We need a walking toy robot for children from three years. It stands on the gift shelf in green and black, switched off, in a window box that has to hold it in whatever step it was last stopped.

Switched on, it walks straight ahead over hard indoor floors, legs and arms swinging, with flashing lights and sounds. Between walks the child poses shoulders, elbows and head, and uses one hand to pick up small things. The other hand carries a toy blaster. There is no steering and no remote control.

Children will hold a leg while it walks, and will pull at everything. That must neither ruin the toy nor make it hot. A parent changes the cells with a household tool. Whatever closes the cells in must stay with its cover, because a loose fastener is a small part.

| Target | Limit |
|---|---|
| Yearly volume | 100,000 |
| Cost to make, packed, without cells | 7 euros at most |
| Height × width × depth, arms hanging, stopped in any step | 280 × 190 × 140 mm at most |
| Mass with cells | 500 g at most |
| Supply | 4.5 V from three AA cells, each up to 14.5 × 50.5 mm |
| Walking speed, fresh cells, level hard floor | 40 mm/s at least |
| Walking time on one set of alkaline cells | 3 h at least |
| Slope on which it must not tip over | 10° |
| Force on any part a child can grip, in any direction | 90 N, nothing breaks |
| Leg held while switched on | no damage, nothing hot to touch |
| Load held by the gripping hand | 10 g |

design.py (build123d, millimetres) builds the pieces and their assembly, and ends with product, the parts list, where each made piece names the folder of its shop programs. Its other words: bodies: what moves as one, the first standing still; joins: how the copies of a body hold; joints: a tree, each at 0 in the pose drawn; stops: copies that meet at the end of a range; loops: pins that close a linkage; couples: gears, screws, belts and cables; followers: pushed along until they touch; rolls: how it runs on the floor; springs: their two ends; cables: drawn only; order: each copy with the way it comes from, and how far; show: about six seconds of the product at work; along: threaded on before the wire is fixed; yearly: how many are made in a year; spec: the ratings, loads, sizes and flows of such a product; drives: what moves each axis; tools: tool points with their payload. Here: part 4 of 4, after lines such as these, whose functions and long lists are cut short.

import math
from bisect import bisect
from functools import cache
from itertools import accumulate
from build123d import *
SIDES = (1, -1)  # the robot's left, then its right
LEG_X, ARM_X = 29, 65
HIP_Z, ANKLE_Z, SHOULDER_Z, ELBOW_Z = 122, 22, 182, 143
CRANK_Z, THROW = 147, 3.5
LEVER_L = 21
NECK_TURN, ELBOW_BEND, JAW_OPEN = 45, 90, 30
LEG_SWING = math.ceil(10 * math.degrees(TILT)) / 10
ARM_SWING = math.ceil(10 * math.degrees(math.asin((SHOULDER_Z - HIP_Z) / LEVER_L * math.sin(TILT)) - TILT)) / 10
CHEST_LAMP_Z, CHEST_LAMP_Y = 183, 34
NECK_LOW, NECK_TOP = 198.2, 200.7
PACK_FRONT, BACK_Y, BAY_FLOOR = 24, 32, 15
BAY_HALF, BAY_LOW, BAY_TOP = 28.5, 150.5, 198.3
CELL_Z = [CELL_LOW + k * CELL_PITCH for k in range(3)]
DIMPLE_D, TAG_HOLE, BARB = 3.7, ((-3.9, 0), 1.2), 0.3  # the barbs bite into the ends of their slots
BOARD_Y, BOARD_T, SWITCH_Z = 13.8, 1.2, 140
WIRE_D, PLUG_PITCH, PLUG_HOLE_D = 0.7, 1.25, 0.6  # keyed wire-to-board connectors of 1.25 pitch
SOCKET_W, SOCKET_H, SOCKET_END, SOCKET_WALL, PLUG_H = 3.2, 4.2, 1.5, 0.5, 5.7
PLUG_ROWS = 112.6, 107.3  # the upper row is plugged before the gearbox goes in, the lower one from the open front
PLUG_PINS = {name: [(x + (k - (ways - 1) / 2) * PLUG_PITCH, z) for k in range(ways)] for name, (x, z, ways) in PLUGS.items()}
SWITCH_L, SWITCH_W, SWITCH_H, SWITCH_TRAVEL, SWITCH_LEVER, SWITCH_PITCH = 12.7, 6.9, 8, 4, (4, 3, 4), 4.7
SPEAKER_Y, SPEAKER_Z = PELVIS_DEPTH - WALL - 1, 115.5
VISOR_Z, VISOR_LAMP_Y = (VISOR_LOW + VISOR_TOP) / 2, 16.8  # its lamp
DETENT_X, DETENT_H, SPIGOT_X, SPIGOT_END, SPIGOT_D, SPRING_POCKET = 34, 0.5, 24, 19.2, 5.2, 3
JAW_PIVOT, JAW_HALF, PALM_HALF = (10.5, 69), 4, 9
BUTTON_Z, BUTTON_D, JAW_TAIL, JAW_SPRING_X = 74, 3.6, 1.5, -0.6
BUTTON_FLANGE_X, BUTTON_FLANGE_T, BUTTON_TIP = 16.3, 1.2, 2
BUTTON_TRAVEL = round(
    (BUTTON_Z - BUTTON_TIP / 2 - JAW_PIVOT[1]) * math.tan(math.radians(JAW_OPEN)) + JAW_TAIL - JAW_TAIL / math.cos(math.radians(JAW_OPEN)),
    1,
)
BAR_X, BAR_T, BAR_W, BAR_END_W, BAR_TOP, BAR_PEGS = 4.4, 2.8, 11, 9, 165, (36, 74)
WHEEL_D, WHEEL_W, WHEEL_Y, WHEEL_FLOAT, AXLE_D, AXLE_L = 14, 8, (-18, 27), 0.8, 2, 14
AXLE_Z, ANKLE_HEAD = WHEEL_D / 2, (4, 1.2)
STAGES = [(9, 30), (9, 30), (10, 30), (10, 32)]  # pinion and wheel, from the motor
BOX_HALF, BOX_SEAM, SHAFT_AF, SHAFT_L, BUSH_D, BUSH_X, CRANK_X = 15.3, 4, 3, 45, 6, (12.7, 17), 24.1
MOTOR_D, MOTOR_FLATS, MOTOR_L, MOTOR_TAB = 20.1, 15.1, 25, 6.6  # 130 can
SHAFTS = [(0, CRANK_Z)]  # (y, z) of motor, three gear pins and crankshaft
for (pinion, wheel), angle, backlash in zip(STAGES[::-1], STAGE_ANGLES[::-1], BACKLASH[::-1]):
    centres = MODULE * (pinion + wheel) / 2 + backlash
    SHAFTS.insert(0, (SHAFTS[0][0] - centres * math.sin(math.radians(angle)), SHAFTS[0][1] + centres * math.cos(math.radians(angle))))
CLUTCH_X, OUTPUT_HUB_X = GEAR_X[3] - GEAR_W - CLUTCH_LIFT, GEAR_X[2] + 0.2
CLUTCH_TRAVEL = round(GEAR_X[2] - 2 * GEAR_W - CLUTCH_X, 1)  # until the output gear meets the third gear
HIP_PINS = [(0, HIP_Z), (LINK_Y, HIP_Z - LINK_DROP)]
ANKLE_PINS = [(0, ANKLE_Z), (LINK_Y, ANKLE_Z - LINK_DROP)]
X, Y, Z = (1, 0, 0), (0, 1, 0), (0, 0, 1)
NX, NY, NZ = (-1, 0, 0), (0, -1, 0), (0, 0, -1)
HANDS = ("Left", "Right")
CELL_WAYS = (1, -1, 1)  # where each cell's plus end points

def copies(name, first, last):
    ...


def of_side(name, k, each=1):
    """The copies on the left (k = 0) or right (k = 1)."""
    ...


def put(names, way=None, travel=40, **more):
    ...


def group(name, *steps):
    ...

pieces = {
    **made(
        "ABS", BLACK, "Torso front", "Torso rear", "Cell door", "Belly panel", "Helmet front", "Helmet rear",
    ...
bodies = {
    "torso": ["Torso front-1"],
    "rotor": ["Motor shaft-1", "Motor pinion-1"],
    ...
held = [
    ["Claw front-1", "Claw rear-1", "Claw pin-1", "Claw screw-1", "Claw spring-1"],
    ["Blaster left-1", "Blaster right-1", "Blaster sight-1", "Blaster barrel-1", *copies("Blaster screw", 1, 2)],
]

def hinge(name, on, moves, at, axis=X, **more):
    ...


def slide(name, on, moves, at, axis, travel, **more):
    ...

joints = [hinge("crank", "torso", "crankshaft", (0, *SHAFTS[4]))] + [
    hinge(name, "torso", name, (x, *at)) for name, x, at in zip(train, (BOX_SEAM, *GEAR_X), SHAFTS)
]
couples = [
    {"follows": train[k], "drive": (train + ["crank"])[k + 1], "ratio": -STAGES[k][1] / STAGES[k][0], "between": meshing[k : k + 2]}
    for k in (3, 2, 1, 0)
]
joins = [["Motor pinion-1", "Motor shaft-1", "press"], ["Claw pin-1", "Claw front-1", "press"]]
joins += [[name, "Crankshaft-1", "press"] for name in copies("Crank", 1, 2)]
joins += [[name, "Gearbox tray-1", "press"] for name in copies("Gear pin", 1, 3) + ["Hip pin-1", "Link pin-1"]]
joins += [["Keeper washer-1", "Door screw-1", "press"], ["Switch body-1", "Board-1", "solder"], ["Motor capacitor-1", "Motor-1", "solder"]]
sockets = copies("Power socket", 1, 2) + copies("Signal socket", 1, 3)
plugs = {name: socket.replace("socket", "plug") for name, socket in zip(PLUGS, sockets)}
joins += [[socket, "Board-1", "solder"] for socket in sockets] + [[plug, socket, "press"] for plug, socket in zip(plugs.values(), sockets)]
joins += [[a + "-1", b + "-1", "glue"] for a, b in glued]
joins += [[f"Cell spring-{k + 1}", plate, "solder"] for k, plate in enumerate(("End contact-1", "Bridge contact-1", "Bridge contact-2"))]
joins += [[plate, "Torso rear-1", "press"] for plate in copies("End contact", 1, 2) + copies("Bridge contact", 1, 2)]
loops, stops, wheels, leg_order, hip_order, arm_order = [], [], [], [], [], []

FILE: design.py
for k, (s, hand) in enumerate(zip(SIDES, HANDS)):
    side, out, inward = hand.lower(), (s, 0, 0), (-s, 0, 0)
    bar_x = s * (LEG_X - BAR_X + BAR_T / 2)
    own = lambda *names: [f"{hand} {name}-1" for name in names]
    bodies[f"{side} leg"] = [
        *of_side("Leg bar", k),
        *own("thigh front", "thigh rear", "shin outer", "shin inner"),
        *of_side("Thigh screw", k, 2),
        *of_side("Shin screw", k, 3),
    ]
    bodies[f"{side} link"] = of_side("Levelling link", k)
    bodies[f"{side} foot"] = [*own("foot"), *of_side("Sole", k), *of_side("Sole screw", k, 2), *of_side("Ankle pin", k, 2)]
    bodies[f"{side} lever"] = of_side("Arm lever", k)
    bodies[f"{side} upper arm"] = [
        *own("upper arm front", "upper arm rear"),
        *of_side("Upper arm screw", k, 2),
        *[f"{name}-{k + 1}" for name in ("Shoulder peg", "Shoulder spring", "Shoulder washer", "Shoulder clip")],
    ]
    bodies[f"{side} forearm"] = [
        *own("forearm outer", "forearm inner"), *of_side("Forearm screw", k, 2), *of_side("Friction ring", k, 2), *held[k],
    ]
    joints += [
        hinge(f"{side} hip", "torso", f"{side} leg", (bar_x, *HIP_PINS[0]), range=[-LEG_SWING, LEG_SWING]),
        hinge(f"{side} link", "torso", f"{side} link", (bar_x, *HIP_PINS[1]), range=[-LEG_SWING, LEG_SWING]),
        hinge(f"{side} ankle", f"{side} leg", f"{side} foot", (s * LEG_X, *ANKLE_PINS[0]), range=[-LEG_SWING, LEG_SWING]),
        hinge(f"{side} shoulder", "torso", f"{side} lever", (s * DETENT_X, 0, SHOULDER_Z), range=[-ARM_SWING, ARM_SWING]),
        hinge(  # set by hand; between its clicks the ridges lift the lever against its spring
            f"{side} arm", f"{side} lever", f"{side} upper arm", (s * DETENT_X, 0, SHOULDER_Z), NX,
            holds_by=[f"Arm lever-{k + 1}", f"Shoulder peg-{k + 1}"],
        ),
        hinge(
            f"{side} elbow", f"{side} upper arm", f"{side} forearm", (s * ARM_X, 0, ELBOW_Z), NX, range=[0, ELBOW_BEND],
            holds_by=[f"Friction ring-{2 * k + 1}", *own("upper arm front")],
        ),
    ]
    stops += [
        {"joint": f"{side} elbow", "at": at, "between": own("forearm outer", half)}
        for at, half in ((0, "upper arm rear"), (ELBOW_BEND, "upper arm front"))
    ]
    stops += [
        {"joint": f"{side} hip", "at": at, "between": [f"Leg bar-{k + 1}", half]}
        for at, half in ((LEG_SWING, "Torso front-1"), (-LEG_SWING, "Torso rear-1"))
    ]
    loops += [
        {"between": [f"{side} leg", "crankshaft"], "at": (bar_x, 0, CRANK_Z + s * THROW), "axis": X, "type": "slot", "along": Z},
        {"between": [f"{side} link", f"{side} foot"], "at": (s * LEG_X, *ANKLE_PINS[1]), "axis": X},
        {"between": [f"{side} leg", f"{side} lever"], "at": (bar_x, 0, SHOULDER_Z - LEVER_L), "axis": X, "type": "slot", "along": Z},
    ]
    joins += [[pin, *own("foot"), "press"] for pin in of_side("Ankle pin", k, 2)]
    for n, (end, y) in enumerate(zip(("front", "rear"), WHEEL_Y), 2 * k + 1):
        name = f"{side} {end} wheel"
        axle, at = f"{side} {end} axle", (s * LEG_X, y, AXLE_Z)
        bodies[axle], bodies[name] = [f"Axle-{n}"], [f"Ratchet wheel-{n}", f"Tyre-{n}"]
        # When the foot pushes back, the floor shifts the axle forward in its slots, and the ratchet catches under the fixed tooth.
        joints += [slide(axle, f"{side} foot", axle, at, NY, WHEEL_FLOAT, holds_by="load"), hinge(name, axle, name, at)]
        stops += [{"joint": axle, "at": end_of_slot, "between": [f"Axle-{n}", *own("foot")]} for end_of_slot in (0, WHEEL_FLOAT)]
        joins.append([f"Tyre-{n}", f"Ratchet wheel-{n}", "press"])  # stretched on
        wheels.append([name, f"Tyre-{n}"])
        leg_order.append(group(name, put(f"Ratchet wheel-{n}"), put(f"Tyre-{n}", out, 10), put(f"Axle-{n}", out, 16)))
    leg_order += [
        group(
            f"{side} leg", put(own("foot")),
            put(of_side("Leg bar", k) + of_side("Levelling link", k), Z, 20),
            put(of_side("Ankle pin", k, 2), out, 30),
            put([f"@{side} front wheel"], NZ, 20),
            put([f"@{side} rear wheel"], NZ, 20),
            put(of_side("Sole", k), NZ, 20),
            put(of_side("Sole screw", k, 2), NZ, 15),
            put(own("thigh front"), NY),
            put(own("shin outer"), out),
            put(own("shin inner"), inward),
            put(of_side("Shin screw", k, 3), inward),
        ),
    ]
    hip_order += [
        put(f"@{side} leg", out, 30), put(of_side("Hip clip", k), Y, 25), put(own("thigh rear"), Y), put(of_side("Thigh screw", k, 2), Y),
    ]
    arm_order += [
        group(
            f"{side} forearm", put(own("forearm outer")), put(f"@{('claw', 'blaster')[k]}", inward), put(own("forearm inner"), inward),
            put(of_side("Forearm screw", k, 2), inward), put(f"Friction ring-{2 * k + 1}", X, 10),
            put(f"Friction ring-{2 * k + 2}", NX, 10),
        ),
        group(
            f"{side} arm",
            put(own("upper arm front")),
            put(f"@{side} forearm", Y, 70),
            put(of_side("Shoulder peg", k), Y),
            put(own("upper arm rear"), Y),
            put(of_side("Upper arm screw", k, 2), Y),
            *[put(of_side(name, k), inward, 20) for name in ("Arm lever", "Shoulder spring", "Shoulder washer")],
            put(of_side("Shoulder clip", k), Y, 12),
        ),
    ]

joints += [
    hinge("neck", "torso", "head", (0, 0, NECK_TOP), Z, range=[-NECK_TURN, NECK_TURN], holds_by=["Neck ring-1", "Torso front-1"]),
    hinge("jaw", "left forearm", "jaw", (ARM_X + JAW_PIVOT[0], 0, JAW_PIVOT[1]), NY, range=[0, JAW_OPEN]),
    slide("button", "left forearm", "button", (ARM_X + BUTTON_FLANGE_X, 0, BUTTON_Z), NX, BUTTON_TRAVEL),
    slide("clutch", "crankshaft", "output gear", (CLUTCH_X, *SHAFTS[4]), X, CLUTCH_TRAVEL),
    slide("switch", "torso", "switch", (0, BOARD_Y + BOARD_T + SWITCH_H / 2, SWITCH_Z), NX, SWITCH_TRAVEL),
]
stops += [{"joint": "neck", "at": at, "between": ["Helmet rear-1", "Torso rear-1"]} for at in (-NECK_TURN, NECK_TURN)]

order = [
    group("motor", put(["Motor", "Motor shaft"]), put("Motor pinion", X, 10)),
    group("crankshaft", put("Crankshaft"), put("Bush-2", NX, 20), put("Clutch", X), put("Output gear", X)),
    group(
        "gearbox", put("Gearbox tray"), put(copies("Gear pin", 1, 3), X, 30), put("@motor", X), put("Motor capacitor", NX, 10),
        put("@crankshaft", X), put("Middle gear-2", X, 20), put("Clutch spring", X, 25), put("Bush-1", X, 20), put("Middle gear-1", X, 20),
        put("First gear", X, 20), put("Gearbox lid", X, 30), put(copies("Gearbox screw", 1, 3), X, 25), put("Crank-1", X, 15),
        put("Crank-2", NX, 15), put(["Hip pin", "Link pin"], NX, 65),
    ),
    group(
        "claw", put("Claw front"), put("Claw pin", Y, 20), put("Claw jaw", Y, 20), put("Claw button", Y, 15), put("Claw spring", Y, 15),
        put("Claw rear", Y, 20), put("Claw screw", Y, 20),
    ),
    group(
        "blaster", put("Blaster right"), put("Blaster sight", X, 20), put("Blaster left", X, 25), put(copies("Blaster screw", 1, 2), X, 25),
        put("Blaster barrel", NZ, 15),
    ),
    group("visor", put("Visor"), put("Visor LED", Y, 15)),
    # The foam washer is stretched over the flange
    group(
        "head", put("Helmet front"), put("Crest", NY, 30), put("@visor", Y, 30), put("Helmet rear", Y),
        put(copies("Helmet screw", 1, 2), Y, 30), put("Neck ring", in_place="opened"),
    ),
    group("chest cover", put("Chest cover"), put("Chest LED", Y, 20)),
    group("belly", put("Belly armour"), put("Belly panel", Y, 40)),
    group("front", put("Torso front"), put("Collar", NY), put("@chest cover", NY), put("@belly", NY)),
    group("board", put("Board"), put(["Switch body", "Switch lever"], Y, 10), put(sockets, NY, 10)),
    *[
        group(f"contact {k + 1}", put(plate), put(f"Cell spring-{k + 1}", (CELL_WAYS[k], 0, 0), 8))
        for k, plate in enumerate(("End contact-1", "Bridge contact-1", "Bridge contact-2"))
    ],
    group(
        "back", put("Torso rear"),
        *[put(f"@contact {k}", Y, 25) for k in (1, 2, 3)],
        put("End contact-2", Y, 25),
        put([f"Speaker {part}" for part in ("basket", "cone", "gasket", "terminals")], NY, 30),
        put("@board", NY, 30),
        put(copies("Board screw", 1, 2), NY, 30),
        put([plugs["Cells"], plugs["Speaker"]], NY, 30),
    ),
    *leg_order,
    *arm_order,
    group("chassis", put("@gearbox"), *hip_order),
    # The back lies open in a nest that also cradles arms and head, and all else comes from above, one part at a time.
    put("@back"),
    put("@left arm", NY, 70),
    put("@right arm", NY, 70),
    # The forks of the leg bars are hooked on the levers' pins, and the hips swing down into the pelvis.
    put("@chassis", turn={"at": (0, 0, SHOULDER_Z - LEVER_L), "axis": NX, "angle": 10}, path=[[0, -1.2, -6.9], [0, -90, 0]]),
    put(copies("Ear screw", 1, 2), NY, 50),
    put("@head", NY, 50),
    put([plugs[name] for name in ("Motor", "Visor", "Chest")], NY, 40),  # the chest's lead is long enough to hold the front aside
    put("@front", NY, 60),
    put(copies("Torso screw", 1, 6), Y, 45),
    put(copies("Cell", 1, 3), Y, 25),
    put("Keeper washer", Y, 10),
    put("Cell door", path=[[0, 0, 1.6], [0, 20, 0]]),
    put("Door screw", Y, 15),
]

stops += [
    {"joint": "jaw", "at": 0, "between": ["Claw jaw-1", "Claw front-1"]},
    {"joint": "clutch", "at": 0, "between": ["Output gear-1", "Clutch-1"]},
    {"joint": "clutch", "at": CLUTCH_TRAVEL, "between": ["Output gear-1", "Middle gear-2"]},
    {"joint": "button", "at": 0, "between": ["Claw button-1", "Claw front-1"]},
    *[{"joint": "switch", "at": at, "between": ["Switch lever-1", "Switch body-1"]} for at in (0, SWITCH_TRAVEL)],
]


def wire(name, pole, *points):
    """A 30 AWG wire from its plug, through points of the torso or (body, point); plus is the plug's last way."""
    x, z = PLUG_PINS[name][-1 if pole > 0 else 0]
    way = [p if isinstance(p[0], str) else ("torso", p) for p in [(x, BOARD_Y - PLUG_H + 1, z), (x, BOARD_Y - PLUG_H, z), *points]]
    legs = [(Vector(b) - Vector(a)).normalized() for (_, a), (_, b) in zip(way, way[1:])]
    headings = [Vector(NY)] * 2 + [(a + b).normalized() for a, b in zip(legs[1:], legs[2:])] + legs[-1:]
    through = [[body, [round(v, 2) for v in at], [round(v, 2) for v in heading]] for (body, at), heading in zip(way, headings)]
    return {"d": WIRE_D, "finish": "red plastic" if pole > 0 else "black plastic", "through": through}


def on(body, *points):
    return [(body, at) for at in points]


def lane(x, top):
    """Under the gearbox and up its front, to that height."""
    return [(x, y, z) for y, z in ((-6, PLUG_ROWS[1]), (-14, 109), (-18.3, 116), (-21.3, 148), (-28.3, 161), (-28.5, 176)) if z <= top]


TAG_Y = BAY_FLOOR + TAG_HOLE[0][0]
cables = [
    wire(
        "Cells", -1, (-9.4, 5.6, 113), (-12, 8, 114.5), (-12, 11, 122), (-12, 12, 146), (-19, 12.4, 152), (-22.6, 13, 157.4),
        (-26.2, 13.1, 159.2), (0.2 - BAY_HALF, TAG_Y, CELL_Z[0]),
    ),
    wire(
        "Cells", 1, (-2.6, 5.6, 113), (0, 8, 115.5), (5, 11, 123), (11.5, 12, 137), (11.5, 12, 175), (15.5, 12, 187), (21, 12, 190),
        (BAY_HALF - 0.2, TAG_Y, CELL_Z[2]),
    ),
]
for s in SIDES:
    e, lead, motor_y, tab_z = s * 0.45, s * 1.25, SHAFTS[0][0], SHAFTS[0][1] + s * MOTOR_TAB
    cables += [
        wire(
            "Motor", s, *lane(-8.5 + e, 148), (-17, -21, 153 + e), (-23.4, -20.5 - e, 157.5), (-24.2, -22 - e, tab_z - 5),
            (BOX_SEAM - MOTOR_L - 2.6, motor_y - 1, tab_z),
        ),
        wire(
            "Speaker", s, (8.4, 5.4 + e, 112.4), (13, 7.5 + e, 112), (15 - e, 12, 111.6), (14.2 - e, 16.4, 111), (7, 17, 107.8 + e),
            (lead, SPEAKER_Y - 3.9, SPEAKER_Z - 8.9),
        ),
        wire("Chest", s, *lane(3.4 + e, 176), (2 + lead, -28.4, 180.5), (lead, -29.6, CHEST_LAMP_Z)),
        wire(
            "Visor", s, *lane(8.4 + e, 176), (7.4 + e, -28.3, 185.5), (6 + e, -22, 189.3), (3.4 + e, -8, 191.2), (2 + e, -2, 193.4),
            (2 + e, 0, 198),
            *on("head", (4 + e, -1, 205), (6.2 + e, -2.5, 212), (3.5 + lead, -6.5, 221), (lead, 5 - VISOR_LAMP_Y, VISOR_Z)),
        ),
    ]

MOTOR_RPM = 6800  # walking, on fresh cells
RATIO = math.prod(wheel / pinion for pinion, wheel in STAGES)
STROKE, LOST_STROKE = 2 * THROW * (HIP_Z - ANKLE_Z) / (CRANK_Z - HIP_Z), 4  # of each foot, and before its ratchets catch
STRIDE = 2 * (STROKE - LOST_STROKE)  # travel for each turn of the cranks
SPRING_SEAT = ARM_X + JAW_SPRING_X

product = {
    "name": "Walking toy robot",
    "yearly": 100000,
    "pieces": pieces,
    "bodies": bodies,
    "joins": joins,
    "joints": joints,
    "stops": stops,
    "loops": loops,
    "couples": couples,
    "followers": [{"joint": "jaw", "between": ["Claw jaw-1", "Claw button-1"], "toward": -1}],
    "springs": [
        {
            "copy": "Claw spring-1",
            "from": ["left forearm", (SPRING_SEAT, 0, BUTTON_Z)],
            "to": ["jaw", (ARM_X + JAW_PIVOT[0] - JAW_TAIL, 0, BUTTON_Z)],
        },
        {"copy": "Clutch spring-1", "from": ["crankshaft", (BUSH_X[0], *SHAFTS[4])], "to": ["output gear", (OUTPUT_HUB_X, *SHAFTS[4])]},
    ],
    "rolls": {"along": NY, "wheels": wheels},
    # The motor (6 ohm, 4 mN m an ampere over 0.1 A) gives 1 mN m at 0.35 A, and each stage passes 0.87; the clutch slips at the peak, at 0.47 A.
    # Stalled, it would give 0.13 N m at the crank on fresh cells, and 0.1 on half-used ones.
    "drives": [{"joint": "crank", "by": ["Motor-1", "Motor shaft-1"], "rated": 0.06, "peak": 0.09, "speed": round(MOTOR_RPM * 6 / RATIO)}],
    "tools": [{"on": "Claw front-1", "at": (ARM_X + 4, 0, 44), "payload_kg": 0.01}],
    # One rail: three AA cells in series, 4.5 V, through plug "Cells", the slide switch (the only stop) and a 0.75 A resettable fuse against shorts.
    # It carries 0.3 A walking, 0.6 A while the clutch slips and 0.85 A at a stall, and keeps 3 V on half-used cells. A reversed cell touches no contact.
    # Sound chip: behind a Schottky diode with 47 uF of its own. It ends each run after two minutes, so a jammed motor gains 35 K at most.
    # A resistor empties the chip's rail when the switch is off, so that switching on starts the next run.
    # Motor: one MOSFET from the chip, with a diode on the board and 100 nF on its tabs; plug "Motor".
    # Speaker: one transistor from the chip; plug "Speaker".
    # LEDs: one output of the chip and one resistor each; plugs "Chest" and "Visor" (through the neck).
    "cables": cables,
    "order": order,
    "show": [
        {"move": {"switch": SWITCH_TRAVEL}, "seconds": 0.3},
        {"light": True, "seconds": 0.2},
        {"move": {"crank": 4 * 360, "roll": 4 * STRIDE}, "seconds": round(4 * 60 * RATIO / MOTOR_RPM, 1), "steady": True},
        {"move": {"left elbow": ELBOW_BEND, "right arm": 90, "right elbow": 20, "neck": 35}, "seconds": 1},
        {"move": {"button": BUTTON_TRAVEL, "neck": -35}, "seconds": 0.8},
        {"move": {"button": 0, "neck": 0}, "seconds": 0.6},
    ],
    "spec": {"size": [170, 96, 250], "grams": 440, "volts": 4.5},  # the mass is an estimate, with cells
}
